**Kick-off: driverless ride-on floor sweeper**

We clean warehouses and factory halls under contract and build our own field machines. Night shifts are getting hard to staff. We need a ride-on floor sweeper that does its rounds without a driver, and that a person can sit on and drive whenever a site calls for it. Plan for 60 machines a year.

**Work**
- Sweep a path at least 1,350 mm wide, driverless, at 1 m/s or more. Empty drinks cans, 66 mm thick, are part of the dirt. The dust must not end up in the air.
- Carry 150 kg of sweepings and empty them, with no shovelling, into our skips. Their rims stand 1,000 mm above the floor.
- Run 3.9 hours on a charge. The depots have 36 V chargers.

**Getting about**
- Turn round in a 3 m aisle without reversing.
- Pass doors 1,700 mm wide and 2,000 mm high.
- Ride on a truck bed with 2,400 mm free, over a tail lift that takes 1,100 kg.
- With a 100 kg driver: 7 km/h between halls, and short ramps of 8 % with a full load.

**People and obstacles**
- Pedestrians and fork-lifts share the floor. Functions that protect people must reach performance level d of ISO 13849-1.
- Touching a wall or a rack foot at working speed must not break anything.

**Upkeep**
- One technician changes all worn brushes on site, without lifting the machine.

**Making it**
- Our shop does sheet metal, welding and turning. We will not have hardened moulds or metal-stamping dies made for a single part.
- Our deburring tumbler takes small pieces only. Larger edges that a hand meets are done at the bench, so keep those few.

The designer's answer:

**What the brief asks of the structure**

I reckon with 960 kg empty, 150 kg of sweepings and a 100 kg driver: 1,210 kg. The hard cases are a full hopper held out behind the machine, an emergency stop on one wheel, and a brush that meets a rack foot.

**1. Three wheels, to turn in the aisle**

One driven wheel steers 90° either way, so the machine turns about the middle of its rear axle, 1,345 mm behind. The foremost brush sweeps a radius of 1,890 mm and the other flank stands 760 mm out: 2,650 mm in all. Four wheels with 40° of lock would need over 5 m.

**2. One bought unit to drive and brake**

- Speed: 2,975 rpm through 21:1 on a 300 mm tyre gives 8 km/h.
- Ramp: 8 % plus 2 % rolling resistance takes 1,190 N, or 178 N m at the wheel. The unit gives 230 N m peak but only 75 N m continuously, so ramps must be short.
- Stop: the 16 N m brake gives 16 × 21 / 0.15 = 2,240 N. From 1.2 m/s, 1,110 kg stops in 0.36 m, plus 0.24 m for 0.2 s of response.
- Fork: 15 mm plate with one leg 160 mm wide. At 6,000 N, 82.5 mm off the leg's middle, it sees 83 MPa.
- Kingpin: 40 mm where it enters the lower bearing, 381 mm up. Braking bends it to 2,240 × 381 / 6,283 = 136 MPa.

**3. Servo and steering wheel on the same fork**

Turning the standing tyre takes about 0.7 × 6,000 N × 0.03 m = 126 N m. A 0.95 N m servo through 50:1, and a 48:12 chain at 80 %, gives 152 N m. A second chain comes from the steering column, and a 20 N m slipping coupling protects the driver's hands. The head tube is screwed on, so no weld draws its bearing seats.

**4. Two rollers that turn against each other**

A single roller needs a close pan behind it, which a can has to climb. Two rollers grip the can from both sides and throw it up under a hood into the hopper. The inlet is 82 mm high, behind a slit rubber flap.

- One 750 W motor drives both. A flat belt runs on its face round one pulley and on its back round the other, which reverses the second roller without gears.
- The motor pulls 5.1 / 0.026 = 196 N. With 200 N in the slack strand, 173° of wrap and a friction of 0.3, the belt holds 295 N.
- Rockers and equal links keep both rollers level as they rise 46 mm for travel or sink as they wear. The links reach 29 mm down, but rollers worn that far would stand 68 mm apart, wider than a can. So the controller sinks them by 15 mm at most, which leaves 40 mm between them, and the display then calls for new ones.

**5. Side brushes that give way**

Two 550 mm brushes reach 760 mm from the centre and overlap the 820 mm rollers by 200 mm a side. Rigid arms would take every rack foot as a blow. Each arm swings 18° inward against a spring, which brings the brush edge to 676 mm, just inside the bumper at 680 mm. A switch stops driverless travel as soon as the arm leaves its rest. Past the 18° a plate nose bends, at an estimated 380 N, before the stud in the frame does. A slotted actuator fork lets the brush ride over humps.

**6. A hopper on long arms**

A bin drawn out by hand fails at 150 kg. Two arms, 985 mm from pivot to tip axis, swing 110° and carry the hopper up and back.

- Load: 190 kg × 9.81 × 0.985 m, plus the arms, is about 1,900 N m when they are level.
- Two 40 mm cylinders at 140 bar push 17.6 kN each. On a lever of 89 mm they give 3,100 N m. At the top, on 65 mm, they give 2,290 N m against about 2,000 with a full hopper tipped out.
- There the load needs about 15 kN from each ram. The 1,500 N electric actuators that lift the brushes are far too weak, hence hydraulics.
- The six battery blocks, 258 kg standing 0.84 m ahead of the rear axle, outweigh the raised and tipped hopper: 2,120 N m against 1,810.
- A third cylinder keeps the hopper near level, then tips it. The hopper leaves 5° nose down, to pass under its dust seat.

**7. A frame of flat plates**

Two 8 mm side walls under a 5 mm deck carry the rollers, brushes and rear wheels. If the raised hopper put all 1,210 kg on the rear wheels, each 30 mm stub axle would see 5,940 N × 50 mm: 112 MPa, or 280 MPa in a 2.5-fold shock, under the 335 MPa at which S355 bar of its thickness yields. The driver's 1,000 N bends the 4 mm seat plate to about 53 MPa.

**8. Seeing, and stopping in time**

A lidar stands on the crossbar, with depth cameras at the corners. A safety scanner under the front rail guards 1 m ahead, against the 0.6 m stop. Foam bumpers 100 mm deep cover all sides. They, the stop buttons and the scanner open two contactors in series, and the brake falls in. The scanner does not see beside the brushes, so driverless speed falls from 1.2 m/s straight ahead to 0.2 m/s at full lock.

**9. Cables and hoses that move**

The wheel drive's cables hang in a free loop of 580 mm from a clamp on the deck rib. Hoses and leads to the hopper arch freely for 435 mm over the lift tube.

**Making, at 60 a year**

- Frame, arms, hopper and boxes: laser-cut, bent and welded, mostly S235. The fork, lift arms, cranks and axles are S355.
- Shafts, hubs, pins and sleeves: turned, or sawn from bright bar.
- Shield and side covers: rotomoulded HDPE, 4 mm thick, with 2° of draft where they shrink on to the mould.
- Brush doors: vacuum-formed ABS with 6° of draft.
- Skirts and seals: cut on steel-rule dies. The flap is laser-cut, as its 1.5 mm slits are too narrow for a die.
- Small plates that a hand meets are tumbled. Large ones get 0.3 mm edge breaks at the bench.
- Bought: wheel drive, servo, gearmotors, cylinders, power pack, battery, filter, fan, brushes, sensors and controllers.

**Assembly**

1. Weld and coat the frame.
2. Fit rear wheels, steering head, fork, column, servo and chains.
3. Fit the front bumper and the side brush arms.
4. Fit the driven roller side, slide the rollers on, then fit the idle side as one unit.
5. Fit the side bumpers, then the lift cylinders, then the hopper with its arms.
6. Fit power pack, fan and filter, then electrics and battery.
7. Fit covers, controls, sensors and seat.

**Changing brushes**

A side brush hangs on one screw. For the rollers, lower the right side brush, draw a lock pin and swing out the right side rail. Six screws and a clip free the idle side, and the rollers slide out.

**Check against the brief**

- Path 1,350 mm: met. The brushes span 1,520 mm, and 1,350 mm is in contact once the front tips bend about 3 mm.
- Driverless 1 m/s: met, 1.2 m/s straight ahead. A half turn at full lock takes about 20 s.
- Cans: missed. They pass the inlet, but the throw is to be tested. I expect about nine in ten to reach the hopper first time with new bristles, and six in ten with bristles worn by 29 mm. Changed at 15 mm, the rollers should stay between the two, which still misses the brief. Their speed must be tuned until they leave none.
- Dust: to be tested. A 9.5 m² filter with a shaker cleans the air.
- 150 kg over a 1,000 mm rim: met for the lift, to be tested for the fill with heavy dirt, missed with light dirt. The tipping mouth stays about 1,200 mm up. Only some 50 l lie below the mouth's lip, or 80 kg of sand. The rest must heap up behind it, and light dirt fills the hopper well before 150 kg. As it holds about 150 l in all, dirt under 1 kg per litre misses the target: will a full hopper do for that?
- 3.9 hours: missed. The 8.6 kWh allow 2.2 kW on average, with no reserve. A lead battery should give only 80 % of that, 1.77 kW, but rollers, fan, side brushes and travel take 750 + 600 + 200 + 260 = 1,810 W before losses. At 80 % efficiency, and with some 200 W for computer, sensors and lamps, that makes 2,460 W, or 36 × 240 × 0.8 / 2,460 = 2.8 hours. The battery must grow to 2,460 × 3.9 / (36 × 0.8) = 333, say 340 Ah, some 110 kg more.
- 36 V: met, with six 6 V blocks in series.
- 3 m aisle: met, 2,650 mm.
- Doors and truck bed: met, at 1,520 wide, 1,630 high and 2,135 mm long. A seated driver's head comes to about 1,850 mm.
- 1,100 kg: to be weighed. My budget was 850 kg, but the pieces add up to about 960. With the larger battery it is 1,070, so it must go over the lift with an empty hopper and no driver; how it then leaves the raised platform is to be tested. Fully laden, the heavier machine takes 194 N m on the ramp, under the 230 N m peak, and driverless it stops in 0.63 m, within the guarded 1 m. Its stub axles aren't shown to hold: 305 MPa is less than a tenth under yield, on an assumed shock and without the notch at their sharp shoulder. Before release they need a rounded shoulder and a sum with the real shock, or a thicker seat.
- Driver, 7 km/h: met, 8 km/h.
- 8 % ramp: not shown yet. It runs on peak torque only, and how long the unit holds that must be set against the length of the ramps.
- Performance level d: to be tested. The scanner, the safety switches, the steering encoder and the safety controller are bought to that level, but the complete chains need validation.
- Wall or rack foot: missed. A bent nose is a break: it must give way to a sprung stop, whose travel and force are to be worked out, then tested. The scanner must then move, as the right gearmotor already comes within about 10 mm of it at 18°.
- Brush change by one person: to be tested. The idle side weighs about 12 kg, but a side brush's screw has to be reached from below, with 92 mm to the floor.
- Tooling: met. The rotomoulds and forming moulds are not hardened, and the steel-rule dies only cut rubber and foam.
- Few edges at the bench: missed. The model breaks the outlines of 25 kinds of plate, even where the deck meets its band. Those that no hand meets must be left as cut.

Other trade-offs: ground clearance is only 60 mm. The drive rocker and its shaft are reamed together and stay a pair, as spares too. With the hopper raised, only a seated driver can move the machine.

**Next steps**

The model below doesn't have the larger battery, the sprung stop, the scanner's new place, the stronger stub axles or the fewer edge breaks yet; all four steps hold up its release.

1. Measure the power drawn, find room for the battery and weigh the machine.
2. Throw cans with new rollers and with ones worn by 15 mm, and tune their speed.
3. Work out the travel of the side brush stop, the scanner's new place and the stub axles.
4. Ask the buyer about light dirt and the length of the ramps, and the wheel drive's maker how long it holds its peak torque.

design.py (build123d, millimetres) builds the pieces and their assembly, and ends with product, the parts list, where each made piece names the folder of its shop programs. Part 1 of 7:

FILE: design.py
"""Autonomous ride-on floor sweeper: three wheels, two side brushes, twin rollers and a high-dump rear hopper.

x is the machine's left, y its rear, z up; the steering axis stands on the origin.
One-off pieces of the frame and of the hopper share that origin as their datum.
"""
import functools
import math

from build123d import *


# ---------------------------------------------------------------- sizes

# Frame: a deck inside a rolled band, on two side walls
HALF, NOSE, CORNER_R = 560, -255, 295
DECK_Z, DECK_T, DECK_END, TONGUE_END = 410, 5, 1190, 1470
UNDER = DECK_Z - DECK_T
BAND_Z, BAND_T, BAND_END = 305, 4, 1213
BAND_MID = (BAND_Z + DECK_Z) / 2
WALL_X, WALL_T = 430, 8  # side walls of the brush tunnel
WALL_OUT = WALL_X + WALL_T
WALL_OUTLINE = [(60, UNDER), (60, 175, 20), (140, 70, 20), (1200, 70, 60), (1410, 115, 60), (TONGUE_END, 300, 60), (TONGUE_END, UNDER)]
TUNNEL_Y, TUNNEL_T, CLEARANCE = (325, 925), 4, 70
HOOD, HOOD_T = [(606, 270), (640, 350), (700, 392), (780, 401)], 2  # it turns what the rollers throw up into the hopper's mouth
RIB_X, RIB_T, RIB_Z, STOP_Y = 130, 8, 345, 21  # ribs beside the kingpin, with the steering stops
EYE_ANGLE = 30  # lashing eyes, round the corner from straight ahead
EDGE_BREAK = 0.3  # broken at the bench, on cut edges that a hand meets, where a plate is too large to tumble

# Uprights and the guard between them
UPRIGHT_X, UPRIGHT_Y, UPRIGHT_T, PLATE_T, ARCH_R = 484, 1205, 4, 8, 205
UPRIGHT_OUTLINE = [(1200, DECK_Z), (1215, DECK_Z), (1215, 310), (1550, 310, 5), (1550, 560, 900), (1420, 1348, 25), (1220, 1320), (1200, 1320)]
UPRIGHT_PLATE = [(UPRIGHT_Y, DECK_Z), (TONGUE_END, DECK_Z), (TONGUE_END, 700, 500), (1400, 1342, 25), (1268, 1338, 8), (1268, 1420, 10), (UPRIGHT_Y, 1420, 10)]
CROSSBAR_HALF, CROSSBAR_Y, CROSSBAR_Z, CROSSBAR_W, TUBE = 426, 1210, 1393, 100, 50
CROSSBAR_TOP = CROSSBAR_Z + TUBE / 2
STUB, STUB_Y, CAP_T = 30, 1242, 3
LOWER_BAR_Y, LOWER_BAR_Z = 1247, 1073
ROD_D, ROD_R, ROD_Y, ROD_Z, ROD_X = 14, 20, 1174, 1082, (-315, -162, 162, 315)

# Wheels
FRONT_R, REAR_R, TYRE_W, WHEELBASE, TYRE_X = 150, 180, 100, 1345, 448
STEERED = -37.5
HUB_L, HUB_FLANGE, WHEEL_PCD, AXLE_D, AXLE_L = 76, (46, 58), 112, 30, 66
AXLE_PLATE, AXLE_PLATE_T = [(1240, UNDER), (1290, 138, 30), (1395, 138, 30), (1445, UNDER)], 5
TONGUE_RIB_Y = (1228, 1457)

# Steering
CROWN_Z, FORK_T, LEG_X, FORK_HALF, FINGER = 324, 15, -75, 80, (15, 152)
DRIVE_PCD, SPROCKET_PCD = 110, 116
KINGPIN_D, HEAD_Z, HEAD_D, HEAD_BEARING = 40, (372, 522), 90, (40, 68, 19)  # 32008
HEAD_SEAL, SHOULDER_Z = (50, 68, 8), 381
TIGHT, CUP_TIGHT = 0.008, 0.03  # interference a side: of a ball bearing's ring, and of a taper bearing's cup
HEAD_FLANGE, HEAD_PCD, CHAIN_SETTING = (138, 14), 116, 3
NUT_Z, CAP_H, CAP_PCD, ENCODER_PCD, HEAD_DOUBLER_T = HEAD_Z[1] - 1, 30, 79, 52, 10
PITCH, ROLLER_D, BIG_TEETH, SMALL_TEETH, LINKS, CHAIN_CENTRES = 12.7, 8.5, 48, 12, 60, 175.4  # chain ISO 08B-1
RING_T, SPROCKET_T = 15, 6
CHAIN_Z = [CROWN_Z + RING_T + SPROCKET_T / 2 + k * (RING_T + SPROCKET_T) for k in (0, 1)]  # column, servo
SHAFT_D, COLUMN_SHAFT_Z, COUPLING_Z, COUPLING_PIN = 20, (335, 897), 900, 20
COLUMN_HALF, COLUMN_T, COLUMN_Y, COLUMN_BACK = 80, 4, -160, -55
GEARBOX_Z, RAKE, WHEEL_SEAT, WHEEL_RIM, WHEEL_R = 1005, 30, 200, 270, 162
BEARING_BOLTS, BEARING_FOOT = 90, 11  # UCFL 204

# Shield
SHIELD_TOP, ROTO_WALL, SHIELD_EDGE, RIM_R, NOTCH_HALF = 1128, 4, 16, 9, 150
SHIELD_OUTLINE = [(304, 260, 55), (346, 480, 1200), (384, 770, 1200), (391, 880, 150), (414, 955, 100), (410, SHIELD_TOP, 22)]
SHIELD_BACK = [(NOSE, 200), (NOSE, 945, 75), (-50, 960, 25), (-38, 1060, 200), (-62, 1150), (100, 1150), (100, 200)]
CROWN_Y, CROWN_AT, CROWN_ACROSS, CROWN_UP = -360, 500, 1500, 4000  # foremost point, its height, and the two radii of the face
SMILE_Z, SMILE_R, BROW_SLOPE = 915, 750, 0.17
CORE_DRAFT = 2  # where a rotomoulding shrinks onto its mould
GROOVE_Y = NOSE - 14
SHIELD_NOTCH = [(NOTCH_HALF + (100 - GROOVE_Y) * math.tan(math.radians(CORE_DRAFT)), 100), (NOTCH_HALF, GROOVE_Y, 12), (116, GROOVE_Y, 14), (102, NOSE, 16)]  # with two stiffening grooves
LAMP_X, LAMP_Z, LAMP_Y, LAMP_D, LAMP_POCKET = 262, 970, -264, 98, 100
LAMP_HOLE, LAMP_NECK, GROMMET_T = 50, 40, 2
DASH_HALF, DASH_Y, DASH_T, MAST_HALF, MAST_Y, MAST_TOP = 190, (-316, -62), 3, 42, -316, 1305
BUTTON_X, BUTTON_Y, BUTTON_D = 115, -165, 22
CONSOLE_X, CONSOLE_Y, CONSOLE = 112, -104, (104, 64, 12)  # display and keypad

# Seat box and the side covers that stand against it
BOX_X, BOX_T, BOX_TOP, PANEL_Y, DIVIDER_Y, BOX_END = 285, 3, 808, 122, 790, 1165
BOX_IN, PANEL_T, PANEL_PLAY = BOX_X - BOX_T, 2.5, 0.5
BOX_OUTLINE = [(76, DECK_Z), (BOX_END, DECK_Z), (BOX_END, 902, 30), (640, 902, 3000), (76, 843, 30)]
COVER_OUTLINE = [(66, 300), (1172, 300), (1172, 912, 36), (640, 912, 3000), (66, 852, 40)]
COVER_FOOT = [(0, DECK_Z), (1040, DECK_Z, 60), (1200, 476), (1200, 300), (0, 300)]
COVER_EDGE, COVER_SKIN, COVER_IN, COVER_R = 30, 36, 522, 7
SUNK_PANEL, SUNK_DEPTH = [(290, 488, 12), (900, 508, 12), (950, 798, 12), (620, 790, 2500), (320, 764, 12)], 14
LOUVRE_Y, LOUVRE_Z, LOUVRE_T, LOUVRE_PITCH, LOUVRES, LOUVRE_MARGIN = 564, 636, 1.5, 43, 5, 9
LOUVRE_PLATE, LOUVRE, LOUVRE_FIRST = (308, 256), (264, 28, 10), -94  # length, height; length, width, rise; lowest louvre
DOOR_OUTLINE = [(98, 156, 14), (1078, 156, 14), (1155, 302, 14), (98, 302, 14)]
DOOR_X, DOOR_WALL, DOOR_SUNK, DOOR_DRAFT = (538, 558), 3.35, 10, 6  # the wall is what is left of a 4 mm sheet
DOOR_PANEL, DOOR_SCREW_Y, DOOR_SCREW_Z = [(180, 186, 10), (890, 186, 10), (900, 232, 10), (180, 232, 10)], (230, 860), 209
SEAT_Y, SEAT_PLATE_T, LID_Y = 175, 4, 770
ISOLATOR_X, ISOLATOR_Z, PULL_Y, PULL_Z = 236, 749, 935, 184

# Bumpers
FOAM_H, FOAM_W, BUMPER_IN, FRONT_BUMPER_Z, LOW_BUMPER_Z = 53, 100, 580, 225, 125
FRONT_RAIL_Y, FRONT_FOAM_END, FRONT_RAIL_END = -317, -55, 95
SIDE_FOAM_Y, SIDE_RAIL_Y, SIDE_BRACKET_Y = (-10, 1222), (60, 1150), (130, 1040)
BRACKET_T, BRACKET_W, BRACKET_H, BELT_GUARD_Y, BELT_GUARD_Z = 6, 80, 85, (385, 950), 60
STAY_T, STAY = 6, [(FRONT_RAIL_Y + TUBE, 202), (-230, 202, 15), (-170, 300, 30), (-170, 398, 8), (-244, 398, 8), (-244, 275, 15), (FRONT_RAIL_Y + TUBE, 248)]
SHIM, SETTING_D, THICK_WASHER = (30, 84, 3), 14, (8.4, 23, 4)  # the front bumper's frame stands clear of the chassis, on shims and in oversize holes
GUSSET_T, GUSSET_SCREW_Y, STAY_SCREW_AT = 5, 68, (-207, 372)
STAY_X, GUSSET_X = RIB_X + (RIB_T + STAY_T) / 2 + SHIM[2], HALF + SHIM[2] + GUSSET_T / 2
GATE_X, GATE_Y, GATE_RANGE, GATE_T, GATE_PIN_D = 568, (110, 1100), 80, 10, 12  # the right side rail swings out with its door: hinge and lock pin
GATE_STOP, GATE_SHOULDER = 45, 55  # the stop meets the rail that far before the hinge; length of the hinge screw's shoulder
GATE_EYE_R, STRAP_T, STRAP_PLAY = 11, 3, 1  # tongue and strap end round the hinge screw, inside the bumper's swing; the strap lies clear above the rail
LEAD_SCREW_Y, FOAM_RIVET = 85, (860, 108)  # on the left side rail, and on the face of a side bumper
REAR_FOAM_START, REAR_RAIL_T, RAIL_WALL, ACCESS_D = 1232, 25, 2, 12
GUSSET = [(-215, 250), (FRONT_RAIL_END, 250), (FRONT_RAIL_END, 405, 8), (20, 405, 20), (-215, 325, 10)]
GUSSET_WINDOW = [(-175, 275, 8), (25, 275, 8), (25, 362, 10), (-175, 298, 8)]
APRON_L, APRON_H, APRONS = 144, 52, [((370, -236), 13), ((493, -167), 45)]  # middle and angle of each
SCANNER_X, SCANNER_Y, SCANNER, SCANNER_PLATE_T = -105, -227, (80, 80, 80), 4  # safety scanner under the front rail

# Side brushes, parked clear of the floor
BRUSH_X, BRUSH_Y, BRUSH_R, DISC_R, DISC_Z, BRUSH_LIFT, TUFTS = 485, -195, 275, 140, 130, 22, 90
ARM_Z, ARM_T, GUARD_R, GUARD_H, GUARD_END = 138, 6, 80, 52, 305
SWING_Y, SWING_Z, SWING_X, SLEEVE_L, SWING_RANGE = 120, 190, 386, 76, 11
LOWERED = 2.1  # degrees: the side brushes meet the floor with their front edge
YIELD_Y, YIELD_RANGE, NOSE_END, NOSE_Z = 60, 18, -113, (150, 186)  # each arm gives way inward about an upright pivot, against a spring
PEG_D, REST_Y, STOP_R, SPRING_EAR, SPRING_Z = 14, -20, 160, (300, 50), 206  # pegs for its two stops and its spring
ARM_SPRING = (4, 32, 22, 140)  # wire, outside, coils and free length
LEVER_Z, BRUSH_ANCHOR, LUG_T = 345, (-160, 355), 8  # parked, the actuator stands on its outer end switch
ACTUATOR_SHUT, STROKE, FLOAT = 230, 50, 45  # between the pins, and the lost motion in its slotted fork
PIN_D, BUSH_D, SMALL_PIN_D, CLEVIS_W, SMALL_CLEVIS_W, SLEEVE_R = 18, 20, 10, 32, 24, 17

# Twin rollers between two beams; a rocker and a link of the same length keep each beam level
ROLLER_Y, ROLLER_R, ROLLER_HALF, CORE_D, ROLLER_PIN_X, GUIDE_X = (485, 775), 140, 410, (76, 100), 398, 205
ROCKER_Y, ROCKER_Z, ROCKER_X, ROCKER_T, ROCKER_SHAFT_D = 255, 272, 457, 8, 40
ROCKER_RANGE, ROCKER_WEAR = 7, 4.5  # degrees: 46 up for travelling, and 29 down; as the bristles wear, the controller stops at 15 and calls for new rollers
BEAM_X, BEAM_Y, LINK_Z, JOINT_L = 446, sum(ROLLER_Y) / 2, 157, 22
BEAM_OUT, ROCKER_OUT = BEAM_X + ROCKER_T, ROCKER_X + ROCKER_T
ROLLER_SHAFT_X, BELT_X, BELT_W, BELT_T, PULLEY_PIN_X = (190, 526), 499, 20, 2, 518
PULLEY_R, MOTOR_PULLEY_R, IDLER_R, MOTOR_AT, IDLER_AT, TENSIONER_AT = 70, 25, 25, (BEAM_Y, 540), (895, 150), (900, 153)
SNUB_AT, SPRING_ARM_AT, SPRING_ARM_L, MOTOR_SHAFT_D = (615, 455), (670, 400), 30, 19
TENSIONER_L, PULLEY_CROWN, DOWEL_R = 62, 0.3, 13
ROCKER_EAR, ROCKER_ANCHOR, BELT_SLOT = (515, 538), (210, 516), ((442, 518), (420, 800))
FLAP_T, FLAP_FINGERS, FLAP_SLIT = 2, 21, 1.5
IDLE_SPINDLE_X, IDLE_CONE, IDLE_PIN_X, PILOT, PILOT_LEAD = 340, (40, 30), 390, (6, 40), 12  # the idle cone's seat and lead; the pilot pins, and the countersinks that find them
HATCH_T, SKIRT_T, STRIP_T, STRIP_W, SKIRT_GAP = 2, 5, 3, 25, 3

# Hopper and its lift
LIFT_Y, LIFT_Z, LIFT_RANGE, LIFT_TUBE_D, LIFT_PIN_D = 1320, 1275, 110, 60.3, 25
TIP_Y, TIP_Z, TIP_RANGE = 1330, 290, 120
HOPPER_DIP = 5  # degrees: the arms start so far ahead of the tip cylinder, and the hopper passes under the dust seat nose down
LIFT_ARM_X, LIFT_ARM_T, CRANK_X, CRANK_R, TIP_CRANK_R, CRANK_ANGLE = 406, 12, 456, 110, 100, 55
LIFT_ANCHOR, TIP_ANCHOR = (1400, 460), (1385, 790)
LIFT_ARM = [(1278, 1317, 40), (1278, 1230, 40), (1286, 1180, 100), (1286, 900, 100), (1246, 830, 60), (1246, 730, 200), (1286, 420, 100), (1268, 350, 60), (1268, 254, 22), (1356, 254, 30), (1352, 420, 200), (1352, 768, 8),
            (1406, 768, 18), (1406, 812, 18), (1352, 900, 60), (1361, 1195, 10), (1389, 1208, 4), (1389, 1240, 4), (1362, 1256, 10), (1362, 1317, 40)]
TIE_AT = (1300, 800)  # a tube between the arms, outside the circle that the hopper's mouth sweeps
HOSE_D, HOSE_BEND, HOSE_X, LEAD_X = 10, 50, (420, 432), (392, 384)  # compact hose DN6, 225 bar, which bends to 45; where hoses and leads cross the lift tube
LINE_CLAMP, LINE_CLAMP_X, LINE_CLAMPS = (22, 24), (378, 440), [(1211, LOWER_BAR_Z), (1400, 1224)]  # thickness and height; on the lower bar and on the left arm
BOSS_D, BOSS_L, FLANGE_R, FLANGE_SPREAD, FLANGE_ANGLE, PIVOT_PIN_L = 52, 40, 48, 55, 148, 50
HOPPER_HALF, HOPPER_T, HOPPER_SIDE_T, DOUBLER_T, MOUTH_Y, HOPPER_END = 376, 2, 3, 10, 940, 1540
MOUTH_HALF, MOUTH_Z, SEAL_W, SEAL_T, SEAL_GAP = 352, (200, 331), 20, 12, 8
# Held level, the nose rises 39 before it is out from under the deck; so the roof falls toward the mouth, and seals on a sloping seat
ROOF_Z, ROOF_SLOPE, ROOF_END, SEAT_T = 350, 10, 1205, 2
HOPPER_PAN = [(MOUTH_Y, MOUTH_Z[0] - 4), (1050, 75), (HOPPER_END, 75), (HOPPER_END, 478)]
HOPPER_ROOF = [(HOPPER_END, 480), (1270, 480), (ROOF_END, ROOF_Z + (ROOF_END - MOUTH_Y) * math.tan(math.radians(ROOF_SLOPE))), (MOUTH_Y, ROOF_Z)]
DUST_HALF, DUST_Y = 240, (965, 1150)  # opening from the hopper up into the filter box
GUIDE_PAD, GUIDE_PAD_Y, GUIDE_PAD_Z, GUIDE_RAMP = (165, 8, 60), 1290, 305, 60
PROP, PROP_X = (188, 30, 35, 3), 170  # length, width, height and wall; stowed on the filter lid

# Filter, fan, power pack and battery
SHELF_Z, FILTER, FILTER_Y, POST_X, FAN_AT, PACK_AT = 562, (500, 350, 125), 978, 259, (980, 730), (370, 950)
PLEAT_DROP, BUFFER, COMB_HALF, COMB_T = 4, (20, 20), (225, 126), 2
FILTER_TOP, LEDGE_W, LEDGE_T = SHELF_Z + SEAL_GAP + FILTER[2], 12, 5
BLOCK, BLOCK_Y, TRAY_T, TRAY_PLAY, PAD_T, PAD_WASHER = (180, 260, 340), (376, 636), 2, 2, 8, 1.6
POLE, HOLD_DOWN, FUSE_H = (22, 16), (56, 22, 3), 30
BLOCK_POLES = [(s * 50, s * 75) for s in (1, -1)]
BATTERY_LINKS = [((0, 1), (1, -1)), ((1, 1), (2, -1)), ((2, 1), (5, 1)), ((5, -1), (4, 1)), ((4, -1), (3, 1))]  # block and pole, from minus to plus

# Electrical box in the right-hand bay; a unit is (y, z, length, height, depth)
EBOX_Y, EBOX_Z, EBOX_DEPTH, EBOX_T = (150, 740), (470, 800), 135, 2.5
TRACTION_UNIT, STEERING_UNIT, BRUSH_UNIT, CONVERTER_UNIT = (243, 715, 160, 140, 70), (387, 730, 104, 110, 45), (531, 725, 160, 120, 55), (675, 730, 104, 110, 38)
CONTACTOR_UNITS, ACTUATOR_UNIT, SAFETY_UNIT = [(y, 565, 76, 50, 75) for y in (290, 202)], (395, 600, 110, 60, 34), (683, 565, 84, 100, 105)
BRANCH_UNIT, PRECHARGE_UNIT = (410, 515, 150, 36, 34), (296, 616, 64, 30, 26)
COMPUTER_UNIT, ROUTER_UNIT = (930, 710, 290, 180, 80), (1045, 570, 150, 90, 45)
BOARD_AT, BOARD, BOARD_HOLES, STANDOFF_H = (540, 590), (140, 90, 1.6), (130, 80), 8
BOARD_PLUGS = (-50, -32, -18, -6, 6, 18, 30, 42, 54)  # supply, CAN, lamps, beacon, shaker, lift up and down, tip out and back
ENTRY_X, ENTRY_Y = (-396, -298), (180, 710)

# Cable ways through the deck, the column and the shield
DECK_WAY, PEDAL_WAY, BAY_WAY, COLUMN_WAY, CHEEK_WAY = (200, 190), (215, -220), (486, 150), (-226, 1080), (-205, 1020)
LOOP_CLAMP, CLAMP_BORES = (110, 372), ((-25, 5), (-13, 14), (3, 7))  # on the left deck rib: from here the wheel drive's cables hang free
CAMERA_WAY, SHAKER_WAY, SEAT_WAY = (-150, 1075), (840, 766), SEAT_Y + 25
LARGE_WAY_D, WAY_D, SMALL_WAY_D = 60, 26, 14
WALL_WAY_Y, WALL_WAY_Z, TRIM_T = (160, 246), (DECK_Z + 8, EBOX_Z[0] - 2), 1.5
PANEL_WAY_HALF, COVER_WAY_HALF, HARNESS_X = 72, 66, -58  # the column's harness passes the head tube close to the right edge of these two ways
EDGE_STRIP, EDGE_STRIP_Z = (80, 7, 1.8), DECK_Z + 50  # length, and depth and width of its slot

# Nuts for thin metal and for hollow mouldings
CLINCH = {4: (5.4, 7.9, 2), 5: (6.4, 8.7, 2), 6: (8.7, 11, 4)}  # shank, body, height
LOCKNUT = {8: (13, 6.8, 9.2), 10: (16, 8.4, 11.4), 12: (18, 10.8, 14.4)}  # ISO 7040: across the flats, height of the hexagon and of the collar
INSERT_D, INSERT_L, INSERT_HEAD, INSERT_BULB = 9, 14, 11, 16
SUNK_HEAD, UNC_QUARTER = 2.24, 6.35  # the head of ISO 10642, in diameters; the lidar's thread

# Sensors
LIDAR_Y, LIDAR_Z, LIDAR_D, LIDAR_H, LIDAR_BOX, SHELF_T = 1328, 1558, 103, 72, (156, 130), 4
CORNER_CAMERA, CAMERA_TURN, CAMERA_PITCH, CAMERA_DROP, CAMERA_ARM, CAMERA_T = (498, -190), 24, 32, 18, (192, 40, 20), 3
REAR_CAMERA_X, REAR_CAMERA_Y, REAR_BRACKET_Y, REAR_BRACKET_Z = 552, 1186, 1224, 1340
STOP_X, STOP_Z, AERIAL_X = 524, 1175, 378
SWITCH, SWITCH_NUT = (12, 70), (17, 4)  # inductive safety switch M12 x 1 in each brush arm
HOPPER_SWITCH, HOPPER_SWITCH_NUT, SEAT_SWITCH_AT, SWITCH_GAP = (30, 70), (36, 5), (975, 325), 8  # M30 x 1.5 at the hopper's nose: it reaches across the hopper's side play
CAMERA_PIN, LIDAR_PIN, DOWEL_PLAY = (3, 10), (4, 44.5), 0.03  # two dowels clock each sensor: their diameter, and their distance from its screw
DOWEL_SLOT = (1.2, 0.15)  # one sits in a reamed hole, the other in a slot that is so much longer and wider than the dowel


# ---------------------------------------------------------------- features

X, Y, Z = Vector(1, 0, 0), Vector(0, 1, 0), Vector(0, 0, 1)
HERE, CUT, KEEP = Location(), Mode.SUBTRACT, Mode.INTERSECT
SIDES = (1, -1)  # left, right


def plan(z=0):
    """Sketch plane for (x, y); it extrudes upward."""
    return Plane.XY.offset(z)


def side(x=0):
    """Sketch plane for (y, z); it extrudes to the left."""
    return Plane.YZ.offset(x)


def front(y=0):
    """Sketch plane for (x, z); it extrudes forward."""
    return Plane.XZ.offset(-y)


def polar(radius, angle, centre=(0, 0)):
    return centre[0] + radius * math.cos(math.radians(angle)), centre[1] + radius * math.sin(math.radians(angle))


def grid(xs, ys, zs):
    return [(x, y, z) for x in xs for y in ys for z in zs]


def both(half):
    """A symmetric outline from its left half."""
    return [*half, *[(-p[0], *p[1:]) for p in reversed(half)]]


def facing(point, way):
    """A place whose z axis points along way."""
    return Plane(Vector(point), z_dir=Vector(way)).location


def outline(plane, corners, inset=0):
    """A face through corners (u, v), or (u, v, radius) where they are rounded."""
    points, runs = [Vector(*c[:2]) for c in corners], []
    for k, (p, c) in enumerate(zip(points, corners)):
        a, b = (points[k - 1] - p).normalized(), (points[(k + 1) % len(points)] - p).normalized()
        radius, half = c[2] if len(c) > 2 else 0, math.radians(a.get_angle(b)) / 2
        reach = radius / math.tan(half)
        runs.append((p + a * reach, p + (a + b).normalized() * (radius / math.sin(half) - radius), p + b * reach) if radius else (p,))
    edges = []
    for run, following in zip(runs, runs[1:] + runs[:1]):
        if len(run) == 3:
            edges.append(Edge.make_three_point_arc(*run))
        if (following[0] - run[-1]).length > 1e-6:
            edges.append(Edge.make_line(run[-1], following[0]))
    wire = Wire(edges)
    return plane * Face(wire.offset_2d(-inset) if inset else wire)


def rectangle(us, vs, radius=0):
    return [(us[0], vs[0], radius), (us[1], vs[0], radius), (us[1], vs[1], radius), (us[0], vs[1], radius)]


def slab(plane, corners, thickness, mode=Mode.ADD, inset=0):
    """Sketches an outline on the plane and extrudes it."""
    extrude(outline(plane, corners, inset), thickness, dir=plane.z_dir, mode=mode)


def block(xs, ys, zs, radius=0, along="z", mode=Mode.ADD):
    """A block between these bounds, its edges along one axis rounded."""
    xs, ys, zs = sorted(xs), sorted(ys), sorted(zs)
    plane, us, vs, ws = {"z": (plan(zs[0]), xs, ys, zs), "x": (side(xs[0]), ys, zs, xs), "y": (front(ys[1]), xs, zs, ys)}[along]
    slab(plane, rectangle(us, vs, radius), ws[1] - ws[0], mode)


def boss(points, way, d, length, mode=Mode.ADD):
    """Extrudes a circle from each point."""
    points = points if isinstance(points, list) else [points]
    extrude([Face(Wire.make_circle(d / 2, Plane(Vector(p), z_dir=Vector(way)))) for p in points], length, dir=Vector(way), mode=mode)


def hole(points, way, d, depth):
    boss(points, way, d, depth, CUT)


def dowel_seats(first, second, way, d, depth):
    """A hole that places a sensor by its first dowel, and a slot, in line with it, that clocks it by the second."""
    first, second = Vector(first), Vector(second)
    hole(first, way, d + DOWEL_PLAY, depth)
    with BuildSketch(Plane(second, x_dir=second - first, z_dir=way), mode=Mode.PRIVATE) as slot:
        SlotOverall(d + DOWEL_SLOT[0], d + DOWEL_SLOT[1])
    extrude(slot.sketch, depth, dir=way, mode=CUT)


def break_edges(plate, thickness, size):
    """Chamfers a plate's cut edges on both faces, but not its round holes; size 0 leaves the blank as it is cut."""
    if size:
        chamfer([e for e in sharp_edges(plate) if not e.is_closed and abs(e.length - thickness) > 0.01], size)


def spun(profile, at=HERE, mode=Mode.ADD):
    """Revolves (radius, z) corners about the z axis of a place."""
    revolve(at * outline(Plane.XZ, profile), Axis.Z.located(at), mode=mode)


def folded(plane, path, thickness, radius, width):
    """Sheet bent along a path, which is its outer face; the metal lies to the left of the path."""
    points, outer, inner = [Vector(*p[:2]) for p in path], [], []
    lefts = [Z.cross((b - a).normalized()) for a, b in zip(points, points[1:])]
    for k, p in enumerate(points):
        before, after = lefts[max(k - 1, 0)], lefts[min(k, len(lefts) - 1)]
        turn, q = before.cross(after).Z, p + (before + after) * (thickness / (1 + before.dot(after)))
        r = path[k][2] if len(path[k]) > 2 else radius
        radii = (0, 0) if abs(turn) < 1e-9 else (r + thickness, r) if turn > 0 else (r, r + thickness)
        outer.append((p.X, p.Y, radii[0]))
        inner.append((q.X, q.Y, radii[1]))
    slab(plane, outer + inner[::-1], width)


def edges_between(solid, chosen):
    """The edges that part the chosen faces from the others."""
    inside = {e for f in solid.faces() if chosen(f) for e in f.edges()}
    return list(inside & {e for f in solid.faces() if not chosen(f) for e in f.edges()})


def along_x(y, z, x=0, way=1):
    """A place on a cross axis: its z points along x, its x to the rear."""
    return Plane((x, y, z), x_dir=Y, z_dir=X * way).location


def flipped(z=0):
    """Turns a left-hand plate over, about the level z, so that it serves on the right."""
    return Pos(0, 0, z) * Rot(0, 180, 0) * Pos(0, 0, -z)


def aimed(x, start, end):
    """A place on the pin at start, its z toward the pin at end and its x along the pins."""
    return Plane((x, *start), x_dir=X, z_dir=(0, end[0] - start[0], end[1] - start[1])).location


def ring(radius, count, z, start=0):
    return [(*polar(radius, start + 360 * k / count), z) for k in range(count)]


def wrapped(wheels, grow=0):
    """The line round wheels (centre, radius), anticlockwise; a wheel of negative radius lies against its back."""
    circles, spans, edges = [(Vector(*c), r + grow) for c, r in wheels], [], []
    for (c0, r0), (c1, r1) in zip(circles, circles[1:] + circles[:1]):
        spans.append(math.atan2((c1 - c0).Y, (c1 - c0).X) - math.acos((r0 - r1) / (c1 - c0).length))

    def at(k, angle):
        centre, radius = circles[k % len(circles)]
        return centre + Vector(math.cos(angle), math.sin(angle)) * radius

    for k, (_, r) in enumerate(circles):
        wrap = (spans[k] - spans[k - 1]) % math.copysign(2 * math.pi, r)
        edges += [Edge.make_three_point_arc(at(k, spans[k - 1]), at(k, spans[k - 1] + wrap / 2), at(k, spans[k])), Edge.make_line(at(k, spans[k]), at(k + 1, spans[k]))]
    return Wire(edges)


def link(plane, circles, thickness):
    """A plate whose outline runs round these circles."""
    extrude(plane * Face(wrapped(circles)), thickness, dir=plane.z_dir)


def band(plane, wheels, inner, outer, width):
    """A closed belt, or a row of chain plates, round wheels."""
    extrude(plane * Face(wrapped(wheels, outer), [wrapped(wheels, inner)]), width, dir=plane.z_dir)


def tube(width, height, wall, length):
    """Box section along x, about its middle."""
    block((-length / 2, length / 2), (-width / 2, width / 2), (-height / 2, height / 2), 2 * wall, "x")
    block((-length / 2, length / 2), (wall - width / 2, width / 2 - wall), (wall - height / 2, height / 2 - wall), wall, "x", CUT)


def hexagon(across, z, height, mode=Mode.ADD):
    slab(plan(z), [polar(across / math.sqrt(3), 60 * k) for k in range(6)], height, mode)


class Screws:
    """A pattern of like screws: where their heads bear, the way they are drawn out, and the places that repeat it.

    In metal thinner than the screw, a clinch nut or a self-locking nut takes the thread: clinch or nut is then its distance from the head.
    """
    every = []
    CLEARANCE = {3: 3.4, 4: 4.5, 5: 5.5, 6: 6.6, 8: 9, 10: 11, 12: 13.5}

    def __init__(self, size, way, points, on=(HERE,), mirrored=False, clinch=0, nut=0):
        self.size, self.way = size, Vector(way)
        self.d, self.length = (float(n) for n in size.split()[-1].lstrip("M").split("x"))
        seats = [facing(p, way) for p in points]
        if mirrored:
            seats += [facing((-p[0], *p[1:]), (-self.way.X, self.way.Y, self.way.Z)) for p in points]
        self.places = [place * seat for place in on for seat in seats]
        first = len(Screws.of(size))
        self.names = [f"{size}-{first + k + 1}" for k in range(len(self.places))]
        self.clinch, self.nut = clinch, f"{'Clinch nut' if clinch else 'Nut'} M{self.d:g}" if clinch or nut else None
        self.nut_places = [place * Pos(0, 0, -clinch - nut) * Rot(180, 0, 0) for place in self.places if self.nut]
        first = len(Screws.nuts(self.nut))
        self.nut_names = [f"{self.nut}-{first + k + 1}" for k in range(len(self.nut_places))]
        Screws.every.append(self)

    @staticmethod
    def nuts(kind):
        return [place for pattern in Screws.every if pattern.nut == kind for place in pattern.nut_places]

    @staticmethod
    def of(size):
        return [place for pattern in Screws.every if pattern.size == size for place in pattern.places]

    def drill(self, d, at, depth=None):
        planes = [Plane(at.inverse() * place) for place in self.places]
        add([Solid.make_cylinder(d / 2, depth or self.length + 3, Plane(p.origin, z_dir=-p.z_dir)) for p in planes], mode=CUT)

    def clear(self, at=HERE):
        """Clearance holes in the piece that stands at that place."""
        self.drill(Screws.CLEARANCE[self.d], at)

    def oversize(self, at):
        """Holes in which the piece can be set before its screws are tightened on thick washers."""
        self.drill(SETTING_D, at)

    def sink(self, at, deeper=0):
        """Countersunk holes; the heads lie that much under the face."""
        self.clear(at)
        r = SUNK_HEAD * self.d / 2
        for place in self.places:
            spun([(0, -r), (r + deeper, deeper), (0, deeper)], at.inverse() * place, CUT)

    def tap(self, at=HERE):
        """The holes of the piece that holds the screws: tapped, or sized for their nuts."""
        self.drill(CLINCH[self.d][0] if self.clinch else Screws.CLEARANCE[self.d] if self.nut else self.d, at)

    def slot(self, way, travel, at=HERE):
        """Slots in which the screws can be set that far to either side."""
        r = Screws.CLEARANCE[self.d] / 2
        for place in self.places:
            plane = Plane(at.inverse() * place)
            slab(Plane(plane.origin, x_dir=way, z_dir=-plane.z_dir), rectangle((-r - travel, r + travel), (-r, r), r - 0.5), self.length + 3, CUT)


# ---------------------------------------------------------------- places

FORK = Rot(0, 0, STEERED)
DRIVE = FORK * along_x(0, FRONT_R)
REAR_WHEELS = [along_x(WHEELBASE, REAR_R, s * TYRE_X, s) for s in SIDES]
HUBS = [place * Pos(0, 0, -2) for place in REAR_WHEELS]
COLUMN_AT, SERVO_AT = Pos(0, -CHAIN_CENTRES, 0), Pos(0, CHAIN_CENTRES, 0)
GEARBOX = COLUMN_AT * Pos(0, 0, GEARBOX_Z)
RAKED = GEARBOX * Rot(-RAKE, 0, 0)
RAKE_WAY = Plane(RAKED).z_dir
COLUMN_BEARING, SERVO = COLUMN_AT * Pos(0, 0, DECK_Z), SERVO_AT * Pos(0, 0, DECK_Z)
PINIONS = [at * Pos(0, 0, z) for at, z in zip((COLUMN_AT, SERVO_AT), CHAIN_Z)]
HEAD_CAP, ENCODER = Pos(0, 0, HEAD_Z[1]), Pos(0, 0, HEAD_Z[1] + CAP_H)
EYES = [facing((s * (HALF - CORNER_R + CORNER_R * math.sin(math.radians(EYE_ANGLE))), NOSE + CORNER_R * (1 - math.cos(math.radians(EYE_ANGLE))), BAND_MID),
               (s * math.sin(math.radians(EYE_ANGLE)), -math.cos(math.radians(EYE_ANGLE)), 0)) for s in SIDES]
WALLS = [Pos(s * (WALL_X + WALL_T / 2), 0, 0) for s in SIDES]
UPRIGHT_PLATES = [Pos(s * (UPRIGHT_X + PLATE_T / 2), 0, 0) for s in SIDES]
LAMPS = [facing((s * LAMP_X, LAMP_Y, LAMP_Z), -Y) for s in SIDES]
DASH_TOP = SHIELD_TOP + DASH_T
BEACON, FRONT_CAMERA = Pos(0, MAST_Y, 1252), Pos(0, MAST_Y, 1168)
LOUVRE_PLATES = [Plane((s * (HALF - SUNK_DEPTH), LOUVRE_Y, LOUVRE_Z), x_dir=Y * s, z_dir=X * s).location for s in SIDES]
SEAT = Pos(0, SEAT_Y, BOX_TOP + SEAT_PLATE_T)
BRUSHES = [Pos(s * BRUSH_X, BRUSH_Y, 0) for s in SIDES]
ACTUATORS = [(s * SWING_X, BRUSH_ANCHOR, (SWING_Y, LEVER_Z)) for s in SIDES] + [(ROCKER_X + ROCKER_T / 2, ROCKER_ANCHOR, ROCKER_EAR)]  # x, fixed pin, moving pin
YIELD_PIVOTS = [Pos(s * SWING_X, YIELD_Y, ARM_Z + ARM_T) for s in SIDES]
REST_PEG = (SWING_X - (LUG_T + PEG_D) / 2, REST_Y)
STOP_PEG = polar(STOP_R, YIELD_RANGE + math.degrees(math.asin((LUG_T + PEG_D) / 2 / STOP_R)) - 90, (SWING_X, YIELD_Y))
NOSE_PEG = (SWING_X, NOSE_END - PEG_D / 2)
ARM_SWITCH_Z = sum(NOSE_Z) / 2
# A switch looks along its -z; the face of each stands on its origin.
SWITCHES = [along_x(REST_Y, ARM_SWITCH_Z, s * (SWING_X - LUG_T / 2 + 1), s) for s in SIDES]
SWITCH_NUTS = [along_x(REST_Y, ARM_SWITCH_Z, s * (SWING_X + LUG_T / 2), s) for s in SIDES]
SEAT_SWITCH = along_x(*SEAT_SWITCH_AT, -HOPPER_HALF - SWITCH_GAP, -1)
SEAT_SWITCH_NUTS = [along_x(*SEAT_SWITCH_AT, -WALL_X), along_x(*SEAT_SWITCH_AT, -WALL_OUT, -1)]
ROLLERS = [Pos(0, y, ROLLER_R) for y in ROLLER_Y]
ROLLER_BEARINGS = [along_x(y, ROLLER_R, s * BEAM_OUT, s) for y in ROLLER_Y for s in SIDES]
BEAMS = [Pos(s * (BEAM_X + ROCKER_T / 2), 0, 0) for s in SIDES]
PARALLEL_PINS = [(BEAM_Y, ROCKER_Z), (BEAM_Y, LINK_Z), (ROCKER_Y, LINK_Z)]  # rocker on beam, link on beam, link on wall
ROCKERS = [Pos(s * (ROCKER_X + ROCKER_T / 2), 0, 0) for s in SIDES]
HATCHES = [Pos(s * (WALL_OUT + HATCH_T / 2), 0, 0) for s in SIDES]
ROLLER_MOTOR, TENSIONER, SPRING_ARM = along_x(*MOTOR_AT, BEAM_X), along_x(*TENSIONER_AT, BEAM_OUT), along_x(*SPRING_ARM_AT, BEAM_OUT)
MOTOR_PIN_X = 2 * BELT_X - PULLEY_PIN_X
TUNNEL_MID = sum(TUNNEL_Y) / 2
END_SKIRTS = [Plane((0, y + s * TUNNEL_T, 0), x_dir=X * -s, z_dir=Y * s).location for y, s in zip(TUNNEL_Y, (-1, 1))]
SIDE_SKIRTS = [Plane((s * (WALL_OUT + HATCH_T), TUNNEL_MID, 0), x_dir=Y * s, z_dir=X * s).location for s in SIDES]
END_SKIRT, SIDE_SKIRT = (2 * WALL_X - 4, 95), (640, 72)  # length, height of the screws
CRANK_PIN, TIP_PIN = polar(CRANK_R, -CRANK_ANGLE, (LIFT_Y, LIFT_Z)), polar(TIP_CRANK_R, CRANK_ANGLE, (TIP_Y, TIP_Z))
CYLINDERS = [(s * CRANK_X, LIFT_ANCHOR, CRANK_PIN) for s in SIDES] + [(LIFT_ARM_X, TIP_ANCHOR, TIP_PIN)]
LIFT_ARM_OUT, LIFT_ARM_IN = LIFT_ARM_X + LIFT_ARM_T / 2, LIFT_ARM_X - LIFT_ARM_T / 2
PIVOTS = [along_x(y, z, s * x, s) * Rot(0, 0, s * FLANGE_ANGLE) for y, z, x in ((LIFT_Y, LIFT_Z, UPRIGHT_X + PLATE_T), (TIP_Y, TIP_Z, LIFT_ARM_OUT)) for s in SIDES]
BOSSES = [along_x(y, z, s * (x - 2.5), s) for y, z, x in ((LIFT_Y, LIFT_Z, UPRIGHT_X), (TIP_Y, TIP_Z, LIFT_ARM_IN)) for s in SIDES]
ROOF = Plane((0, MOUTH_Y, ROOF_Z), x_dir=X, z_dir=(0, *polar(1, 90 + ROOF_SLOPE)))
ROOF_WINDOW = [(y - MOUTH_Y) / math.cos(math.radians(ROOF_SLOPE)) for y in DUST_Y]
LINE_CLAMP_PLACES = [Pos(0, *at) for at in LINE_CLAMPS]
FLANGE_HOLES = [polar(FLANGE_R, k * FLANGE_SPREAD) for k in (-1, 0, 1)]
GUIDE_PADS = [Plane((s * (WALL_X - GUIDE_PAD[1] / 2), GUIDE_PAD_Y, GUIDE_PAD_Z), x_dir=Y, z_dir=Z * s).location for s in SIDES]
PROPS = [Pos(s * PROP_X, FILTER_Y, BOX_TOP + 2) * Rot(0, 0, 90) for s in SIDES]
CLAMP = Pos(0, FILTER_Y, FILTER_TOP)
BUFFERS = [CLAMP * Pos(point) for point in grid((-158, 158), (-80, 80), [3])]
SHAKER, FAN, PACK = CLAMP * Pos(0, 0, 3 + BUFFER[1] + COMB_T), along_x(*FAN_AT, BOX_X), Pos(*PACK_AT, DECK_Z)
BLOCKS = [Pos(k * BLOCK[0], y, DECK_Z + TRAY_T) for y in BLOCK_Y for k in (-1, 0, 1)]
BLOCK_TOP = DECK_Z + TRAY_T + BLOCK[2]
PAD_AT = (sum(BLOCK_Y) / 2, BLOCK_TOP + 27)
WALL_WAY = rectangle(WALL_WAY_Y, WALL_WAY_Z, 10)
EDGE_STRIPS = [Pos(-PANEL_WAY_HALF, PANEL_Y + PANEL_T / 2, EDGE_STRIP_Z), Pos(-COVER_WAY_HALF, COLUMN_BACK - 1, EDGE_STRIP_Z)]
PEDALS = [Pos(s * 215, -130, DECK_Z) for s in SIDES]
CHARGE_PLUG = Plane((-190, PANEL_Y, 700), x_dir=X, z_dir=-Y).location
ISOLATOR = Plane((ISOLATOR_X, PANEL_Y, ISOLATOR_Z), x_dir=X, z_dir=-Y).location
CONSOLES = [Pos(s * CONSOLE_X, CONSOLE_Y, DASH_TOP) for s in SIDES]
SCANNER_AT = Pos(SCANNER_X, SCANNER_Y, FRONT_BUMPER_Z - TUBE / 2 - SCANNER_PLATE_T)
CABLE_CLAMP = along_x(*LOOP_CLAMP, RIB_X + RIB_T / 2)
DOOR_PULLS = [Plane((s * DOOR_X[1], PULL_Y, PULL_Z), x_dir=Z, z_dir=X * s).location for s in SIDES]
LIDAR_FLOOR = CROSSBAR_TOP + SHELF_T
CAMERA_ARMS = [Pos(s * CORNER_CAMERA[0], CORNER_CAMERA[1], SHIELD_TOP) * Rot(0, 0, 90 - s * (90 + CAMERA_TURN)) for s in SIDES]
REAR_BRACKETS = [Pos(s * (UPRIGHT_X + PLATE_T), REAR_BRACKET_Y, REAR_BRACKET_Z) * Rot(0, 0, 90 - 90 * s) for s in SIDES]
# A camera stands on its thread: z runs into it, x along it, and it looks along y.
CAMERAS = [arm * Plane((0, 0, -CAMERA_DROP), x_dir=(0, -math.sin(math.radians(CAMERA_PITCH)), -s * math.cos(math.radians(CAMERA_PITCH))), z_dir=X).location for arm, s in zip(CAMERA_ARMS, SIDES)]
CAMERAS += [Plane((s * REAR_CAMERA_X, REAR_CAMERA_Y, REAR_BRACKET_Z), x_dir=X, z_dir=-Z).location for s in SIDES]
STOP_BOX, AERIAL = Plane((STOP_X, UPRIGHT_Y, STOP_Z), x_dir=X, z_dir=-Y).location, Pos(AERIAL_X, CROSSBAR_Y, CROSSBAR_TOP)
SIDE_BRACKETS = [Pos(s * WALL_OUT, y + BRACKET_W * (s < 0), LOW_BUMPER_Z) * Rot(0, 0, 90 - 90 * s) for s in SIDES for y in SIDE_BRACKET_Y]
GATE_BRACKETS, GATE_PINS = SIDE_BRACKETS[2:], [Pos(-GATE_X, y, LOW_BUMPER_Z - TUBE / 2) for y in GATE_Y]
GATE_STOP_AT = GATE_PINS[0] * Rot(0, 0, GATE_RANGE) * Pos(GATE_X - BUMPER_IN + TUBE + 3, -GATE_STOP, 0)
SHIMS = [*[along_x(GUSSET_SCREW_Y, BAND_MID, s * HALF, s) for s in SIDES], *[along_x(*STAY_SCREW_AT, s * (RIB_X + RIB_T / 2), s) * Rot(0, 0, 90) for s in SIDES]]
RAIL_IN = BUMPER_IN - TUBE
DOOR_FLOOR = DOOR_X[1] - DOOR_SUNK
LIDAR = Pos(0, LIDAR_Y, LIDAR_Z)
CAMERA_DOWELS = [camera * Pos(s * CAMERA_PIN[1], 0, 0) for camera in CAMERAS for s in SIDES]
LIDAR_DOWELS = [LIDAR * Pos(s * LIDAR_PIN[1], 0, 0) for s in SIDES]


def on_panel(unit, x=BOX_X + EBOX_T):
    """The place of an electrical unit on the right-hand wall: its x points forward, its y up."""
    return Plane((-x, *unit[:2]), x_dir=-Y, z_dir=-X).location


BOX_UNITS = [TRACTION_UNIT, STEERING_UNIT, BRUSH_UNIT, CONVERTER_UNIT, *CONTACTOR_UNITS, ACTUATOR_UNIT, BRANCH_UNIT, PRECHARGE_UNIT, SAFETY_UNIT]
WALL_UNITS = [COMPUTER_UNIT, ROUTER_UNIT]
BOARD_PLACE = on_panel(BOARD_AT, BOX_X + STANDOFF_H)
BOARD_POINTS = [(u * BOARD_HOLES[0] / 2, v * BOARD_HOLES[1] / 2) for u in SIDES for v in SIDES]
STANDOFFS = [BOARD_PLACE * Pos(u, v, -STANDOFF_H) for u, v in BOARD_POINTS]
UNIT_FOOT = 4


def unit_holes(unit):
    """Screw holes in the two feet of an electrical unit."""
    return [(s * (unit[2] / 2 - 6), v) for s in SIDES for v in ((unit[3] / 2 - 12, 12 - unit[3] / 2) if unit[2] > 150 else (0,))]


# ---------------------------------------------------------------- screws
# Those in turning or shaking parts carry a locking patch (DIN 267-28), which their ISO names don't say

WHEEL_BOLTS = Screws("Bolt M10x16", Z, ring(WHEEL_PCD / 2, 5, HUB_FLANGE[1] + 4), HUBS)
AXLE_SCREWS = Screws("Screw M12x25", Z, [(0, 0, AXLE_L + 3)], REAR_WHEELS)
HEAD_SCREWS = Screws("Screw M10x30", Z, ring(HEAD_PCD / 2, 6, DECK_Z + HEAD_FLANGE[1]))
DRIVE_SCREWS = Screws("Screw M10x30", -Z, ring(DRIVE_PCD / 2, 6, LEG_X - FORK_T), [DRIVE])
SPROCKET_SCREWS = Screws("Screw M8x55", Z, ring(SPROCKET_PCD / 2, 4, CHAIN_Z[1] + SPROCKET_T / 2, 45), [FORK])

CAP_SCREWS = Screws("Screw M5x40", Z, ring(CAP_PCD / 2, 3, CAP_H, 30), [HEAD_CAP])
ENCODER_SCREWS = Screws("Screw M4x10", Z, ring(ENCODER_PCD / 2, 2, 3), [ENCODER])
COLUMN_BEARING_SCREWS = Screws("Screw M10x30", Z, ring(BEARING_BOLTS / 2, 2, BEARING_FOOT), [COLUMN_BEARING], nut=BEARING_FOOT + DECK_T)
SERVO_SCREWS = Screws("Screw M8x25", Z, grid((-52, 52), (-28, 28), [10]), [SERVO], nut=10 + DECK_T)
GEARBOX_SCREWS = Screws("Screw M6x16", Y, grid((-57, 57), [NOSE + COLUMN_T + 8], (GEARBOX_Z - 35, GEARBOX_Z + 35)), clinch=8 + COLUMN_T)
WHEEL_SCREW = Screws("Screw M8x20", Z, [(0, 0, WHEEL_SEAT + 30)], [RAKED])
BAND_SCREWS = Screws("Screw M6x16", Y, [(190, NOSE + BAND_T, BAND_MID)], mirrored=True)
SHIELD_SCREWS = Screws("Screw M6x16", Y, grid((-55, 55), [NOSE + COLUMN_T], (640, 820)))
DASH_SCREWS = Screws("Button screw M6x16", Z, grid((-175, 175), (-280, -100), [DASH_TOP]))
CONSOLE_SCREWS = Screws("Screw M4x8", -Z, grid((-20, 20), [0], [-DASH_T]), CONSOLES)
CAMERA_ARM_SCREWS = Screws("Button screw M6x16", Z, [(-128, 0, CAMERA_T), (-180, 0, CAMERA_T)], CAMERA_ARMS)
CAMERA_SCREWS = Screws("Button screw M6x10", -Z, [(0, 0, -CAMERA_T)], CAMERAS)
MAST_SCREWS = Screws("Screw M5x10", Y, [(0, 3, 30), (0, 3, -30)], [BEACON]), Screws("Screw M5x10", Y, [(18, 3, 0), (-18, 3, 0)], [FRONT_CAMERA])
COLUMN_COVER_SCREWS = Screws("Button screw M5x8", X, grid([COLUMN_HALF + 2], [COLUMN_Y - 14], (680, 900)), mirrored=True, clinch=2 + COLUMN_T)
HEAD_COVER_SCREWS = Screws("Button screw M5x8", Z, grid([120], (-35, 100), [DECK_Z + 2]), mirrored=True)
PEDAL_SCREWS = Screws("Screw M5x12", Z, grid((-42, 42), [0], [6]), PEDALS)
PANEL_SCREWS = Screws("Button screw M5x8", X, grid([BOX_X], [PANEL_Y + 18], (440, 780)), mirrored=True, clinch=BOX_T + PANEL_PLAY + PANEL_T)
PLUG_SCREWS = Screws("Screw M5x30", Z, grid((-14, 14), [0], [25]), [CHARGE_PLUG], clinch=25 + PANEL_T)
ISOLATOR_SCREWS = Screws("Button screw M5x8", Z, grid([0], (-24, 24), [0]), [ISOLATOR])
SEAT_PLATE_SCREWS = [Screws("Button screw M6x12", Z, grid((-250, 250), [y], [BOX_TOP + SEAT_PLATE_T]), clinch=SEAT_PLATE_T + t) for y, t in ((PANEL_Y + 20, PANEL_T), (LID_Y - 14, BOX_T))]
SEAT_SCREWS = Screws("Screw M8x16", -Z, grid((-150, 150), (50, 400), [-SEAT_PLATE_T]), [SEAT])
LID_SCREWS = [Screws("Button screw M5x8", Z, grid((-250, 0, 250), [y], [BOX_TOP + 2]), clinch=2 + BOX_T) for y in (LID_Y + 10, BOX_END + 14)]
COVER_SCREWS = Screws("Screw M6x16", -X, [(BOX_IN, 86, 480), (BOX_IN, 250, 851), (BOX_IN, 1000, 892)], mirrored=True)
LOUVRE_SCREWS = Screws("Button screw M6x16", Z, [(u * (LOUVRE_PLATE[0] / 2 - LOUVRE_MARGIN), v * (LOUVRE_PLATE[1] / 2 - LOUVRE_MARGIN), LOUVRE_T) for u in SIDES for v in SIDES], LOUVRE_PLATES)
DOOR_SCREWS = Screws("Button screw M6x16", X, grid([DOOR_FLOOR + 1.6], DOOR_SCREW_Y, [DOOR_SCREW_Z]), mirrored=True, clinch=1.6 + DOOR_WALL + 4)
PULL_SCREWS = Screws("Button screw M5x8", -Z, grid((-9, 9), [0], [-DOOR_WALL]), DOOR_PULLS)
GUSSET_SCREWS = Screws("Screw M8x30", X, grid([GUSSET_X + GUSSET_T / 2 + THICK_WASHER[2]], [GUSSET_SCREW_Y], (BAND_MID - 27, BAND_MID + 27)), mirrored=True, nut=THICK_WASHER[2] + GUSSET_T + SHIM[2] + BAND_T)
STAY_SCREWS = Screws("Screw M8x25", X, grid([STAY_X + STAY_T / 2 + THICK_WASHER[2]], (STAY_SCREW_AT[0] - 21, STAY_SCREW_AT[0] + 21), [STAY_SCREW_AT[1]]), mirrored=True)
SCANNER_SCREWS = Screws("Screw M5x10", Z, grid((-15, 15), (-24, 24), [SCANNER_PLATE_T]), [SCANNER_AT])
CABLE_CLAMP_SCREW = Screws("Screw M6x30", Z, [(0, 16, 22)], [CABLE_CLAMP])
LINE_CLAMP_SCREWS = [Screws("Screw M6x30", Y * s, [(LIFT_ARM_X, s * LINE_CLAMP[0] / 2, 0)], [place]) for place, s in zip(LINE_CLAMP_PLACES, (-1, 1))]
FRONT_FOAM_SCREWS = Screws("Screw M6x12", Y, grid((-470, -160, 160, 470), [FRONT_RAIL_Y + RAIL_WALL], [FRONT_BUMPER_Z - 5]))
SIDE_FOAM_SCREWS = Screws("Screw M6x12", -X, grid([BUMPER_IN - RAIL_WALL], (sum(SIDE_RAIL_Y) / 2 - 330, sum(SIDE_RAIL_Y) / 2 + 330), [LOW_BUMPER_Z]), mirrored=True)
REAR_FOAM_SCREWS = Screws("Screw M6x12", -Y, grid((420, 545), [HOPPER_END + REAR_RAIL_T - RAIL_WALL], [LOW_BUMPER_Z]), mirrored=True)
BRACKET_SCREWS, GATE_SCREWS = (Screws(size, X, grid([t], (BRACKET_W / 2 - 10, BRACKET_W / 2 + 10), [45]), on) for size, t, on in (("Screw M8x16", BRACKET_T, SIDE_BRACKETS[:2]), ("Screw M8x20", GATE_T, GATE_BRACKETS)))
LEAD_SCREW = Screws("Screw M6x10", Z, [(BUMPER_IN - TUBE / 2, LEAD_SCREW_Y, LOW_BUMPER_Z + TUBE / 2)], clinch=RAIL_WALL)  # the bumper's lead is tied to it
GEARMOTOR_SCREWS = Screws("Button screw M6x16", -Z, grid((-27, 27), (-22, 22), [ARM_Z]), BRUSHES)
BRUSH_SCREWS = Screws("Screw M8x20", -Z, [(0, 0, DISC_Z - 30)], BRUSHES)
ROCKER_SCREWS = Screws("Screw M8x25", X, grid([ROCKER_OUT], (ROCKER_Y - 11, ROCKER_Y + 11), [ROCKER_Z]), mirrored=True)
ROLLER_BEARING_SCREWS = Screws("Screw M10x20", Z, ring(BEARING_BOLTS / 2, 2, BEARING_FOOT), ROLLER_BEARINGS)
MOTOR_SCREWS = Screws("Screw M8x20", Z, ring(50, 4, ROCKER_T, 45), [ROLLER_MOTOR])
TENSIONER_SCREW = Screws("Screw M8x70", Z, [(0, 0, TENSIONER_L)], [TENSIONER])
SPRING_ARM_SCREW = Screws("Screw M8x40", Z, [(0, 0, SPRING_ARM_L + 2)], [SPRING_ARM])
HATCH_SCREWS = Screws("Button screw M6x10", X, grid([WALL_OUT + HATCH_T], (TUNNEL_MID - 322, TUNNEL_MID + 322), (115, 228)), mirrored=True)
FLAP_SCREWS, END_SKIRT_SCREWS = (Screws("Button screw M6x16", Z, grid((-375, -125, 125, 375), [END_SKIRT[1]], [t + STRIP_T]), [place], clinch=t + STRIP_T + TUNNEL_T)
                                 for place, t in zip(END_SKIRTS, (FLAP_T, SKIRT_T)))
SIDE_SKIRT_SCREWS = Screws("Button screw M6x16", Z, grid((-255, 0, 255), [SIDE_SKIRT[1]], [SKIRT_T + STRIP_T]), SIDE_SKIRTS, clinch=SKIRT_T + STRIP_T + HATCH_T)
LIFT_PIVOT_SCREWS = Screws("Screw M8x16", -Z, [(*p, -PLATE_T) for p in FLANGE_HOLES], PIVOTS[:2])
TIP_PIVOT_SCREWS = Screws("Sunk screw M8x20", Z, [(*p, PLATE_T) for p in FLANGE_HOLES], PIVOTS[2:])
TIP_SHAFT_SCREWS = Screws("Sunk screw M8x20", Z, [(0, 0, PLATE_T)], PIVOTS[2:])
GUIDE_PAD_SCREWS = Screws("Sunk screw M5x12", Y, grid((20, 130), [GUIDE_PAD[1] / 2 - 1], [0]), GUIDE_PADS)
FILTER_SCREWS = Screws("Screw M8x16", Z, [(s * POST_X, 0, 3) for s in SIDES], [CLAMP])
KNOBS = Screws("Knob M6x10", Z, [(0, 0, PROP[3])], PROPS, clinch=PROP[3] + 2)
BUFFER_SCREWS = Screws("Button screw M6x8", -Z, [(0, 0, -3)], BUFFERS), Screws("Button screw M6x8", Z, [(0, 0, BUFFER[1] + COMB_T)], BUFFERS)
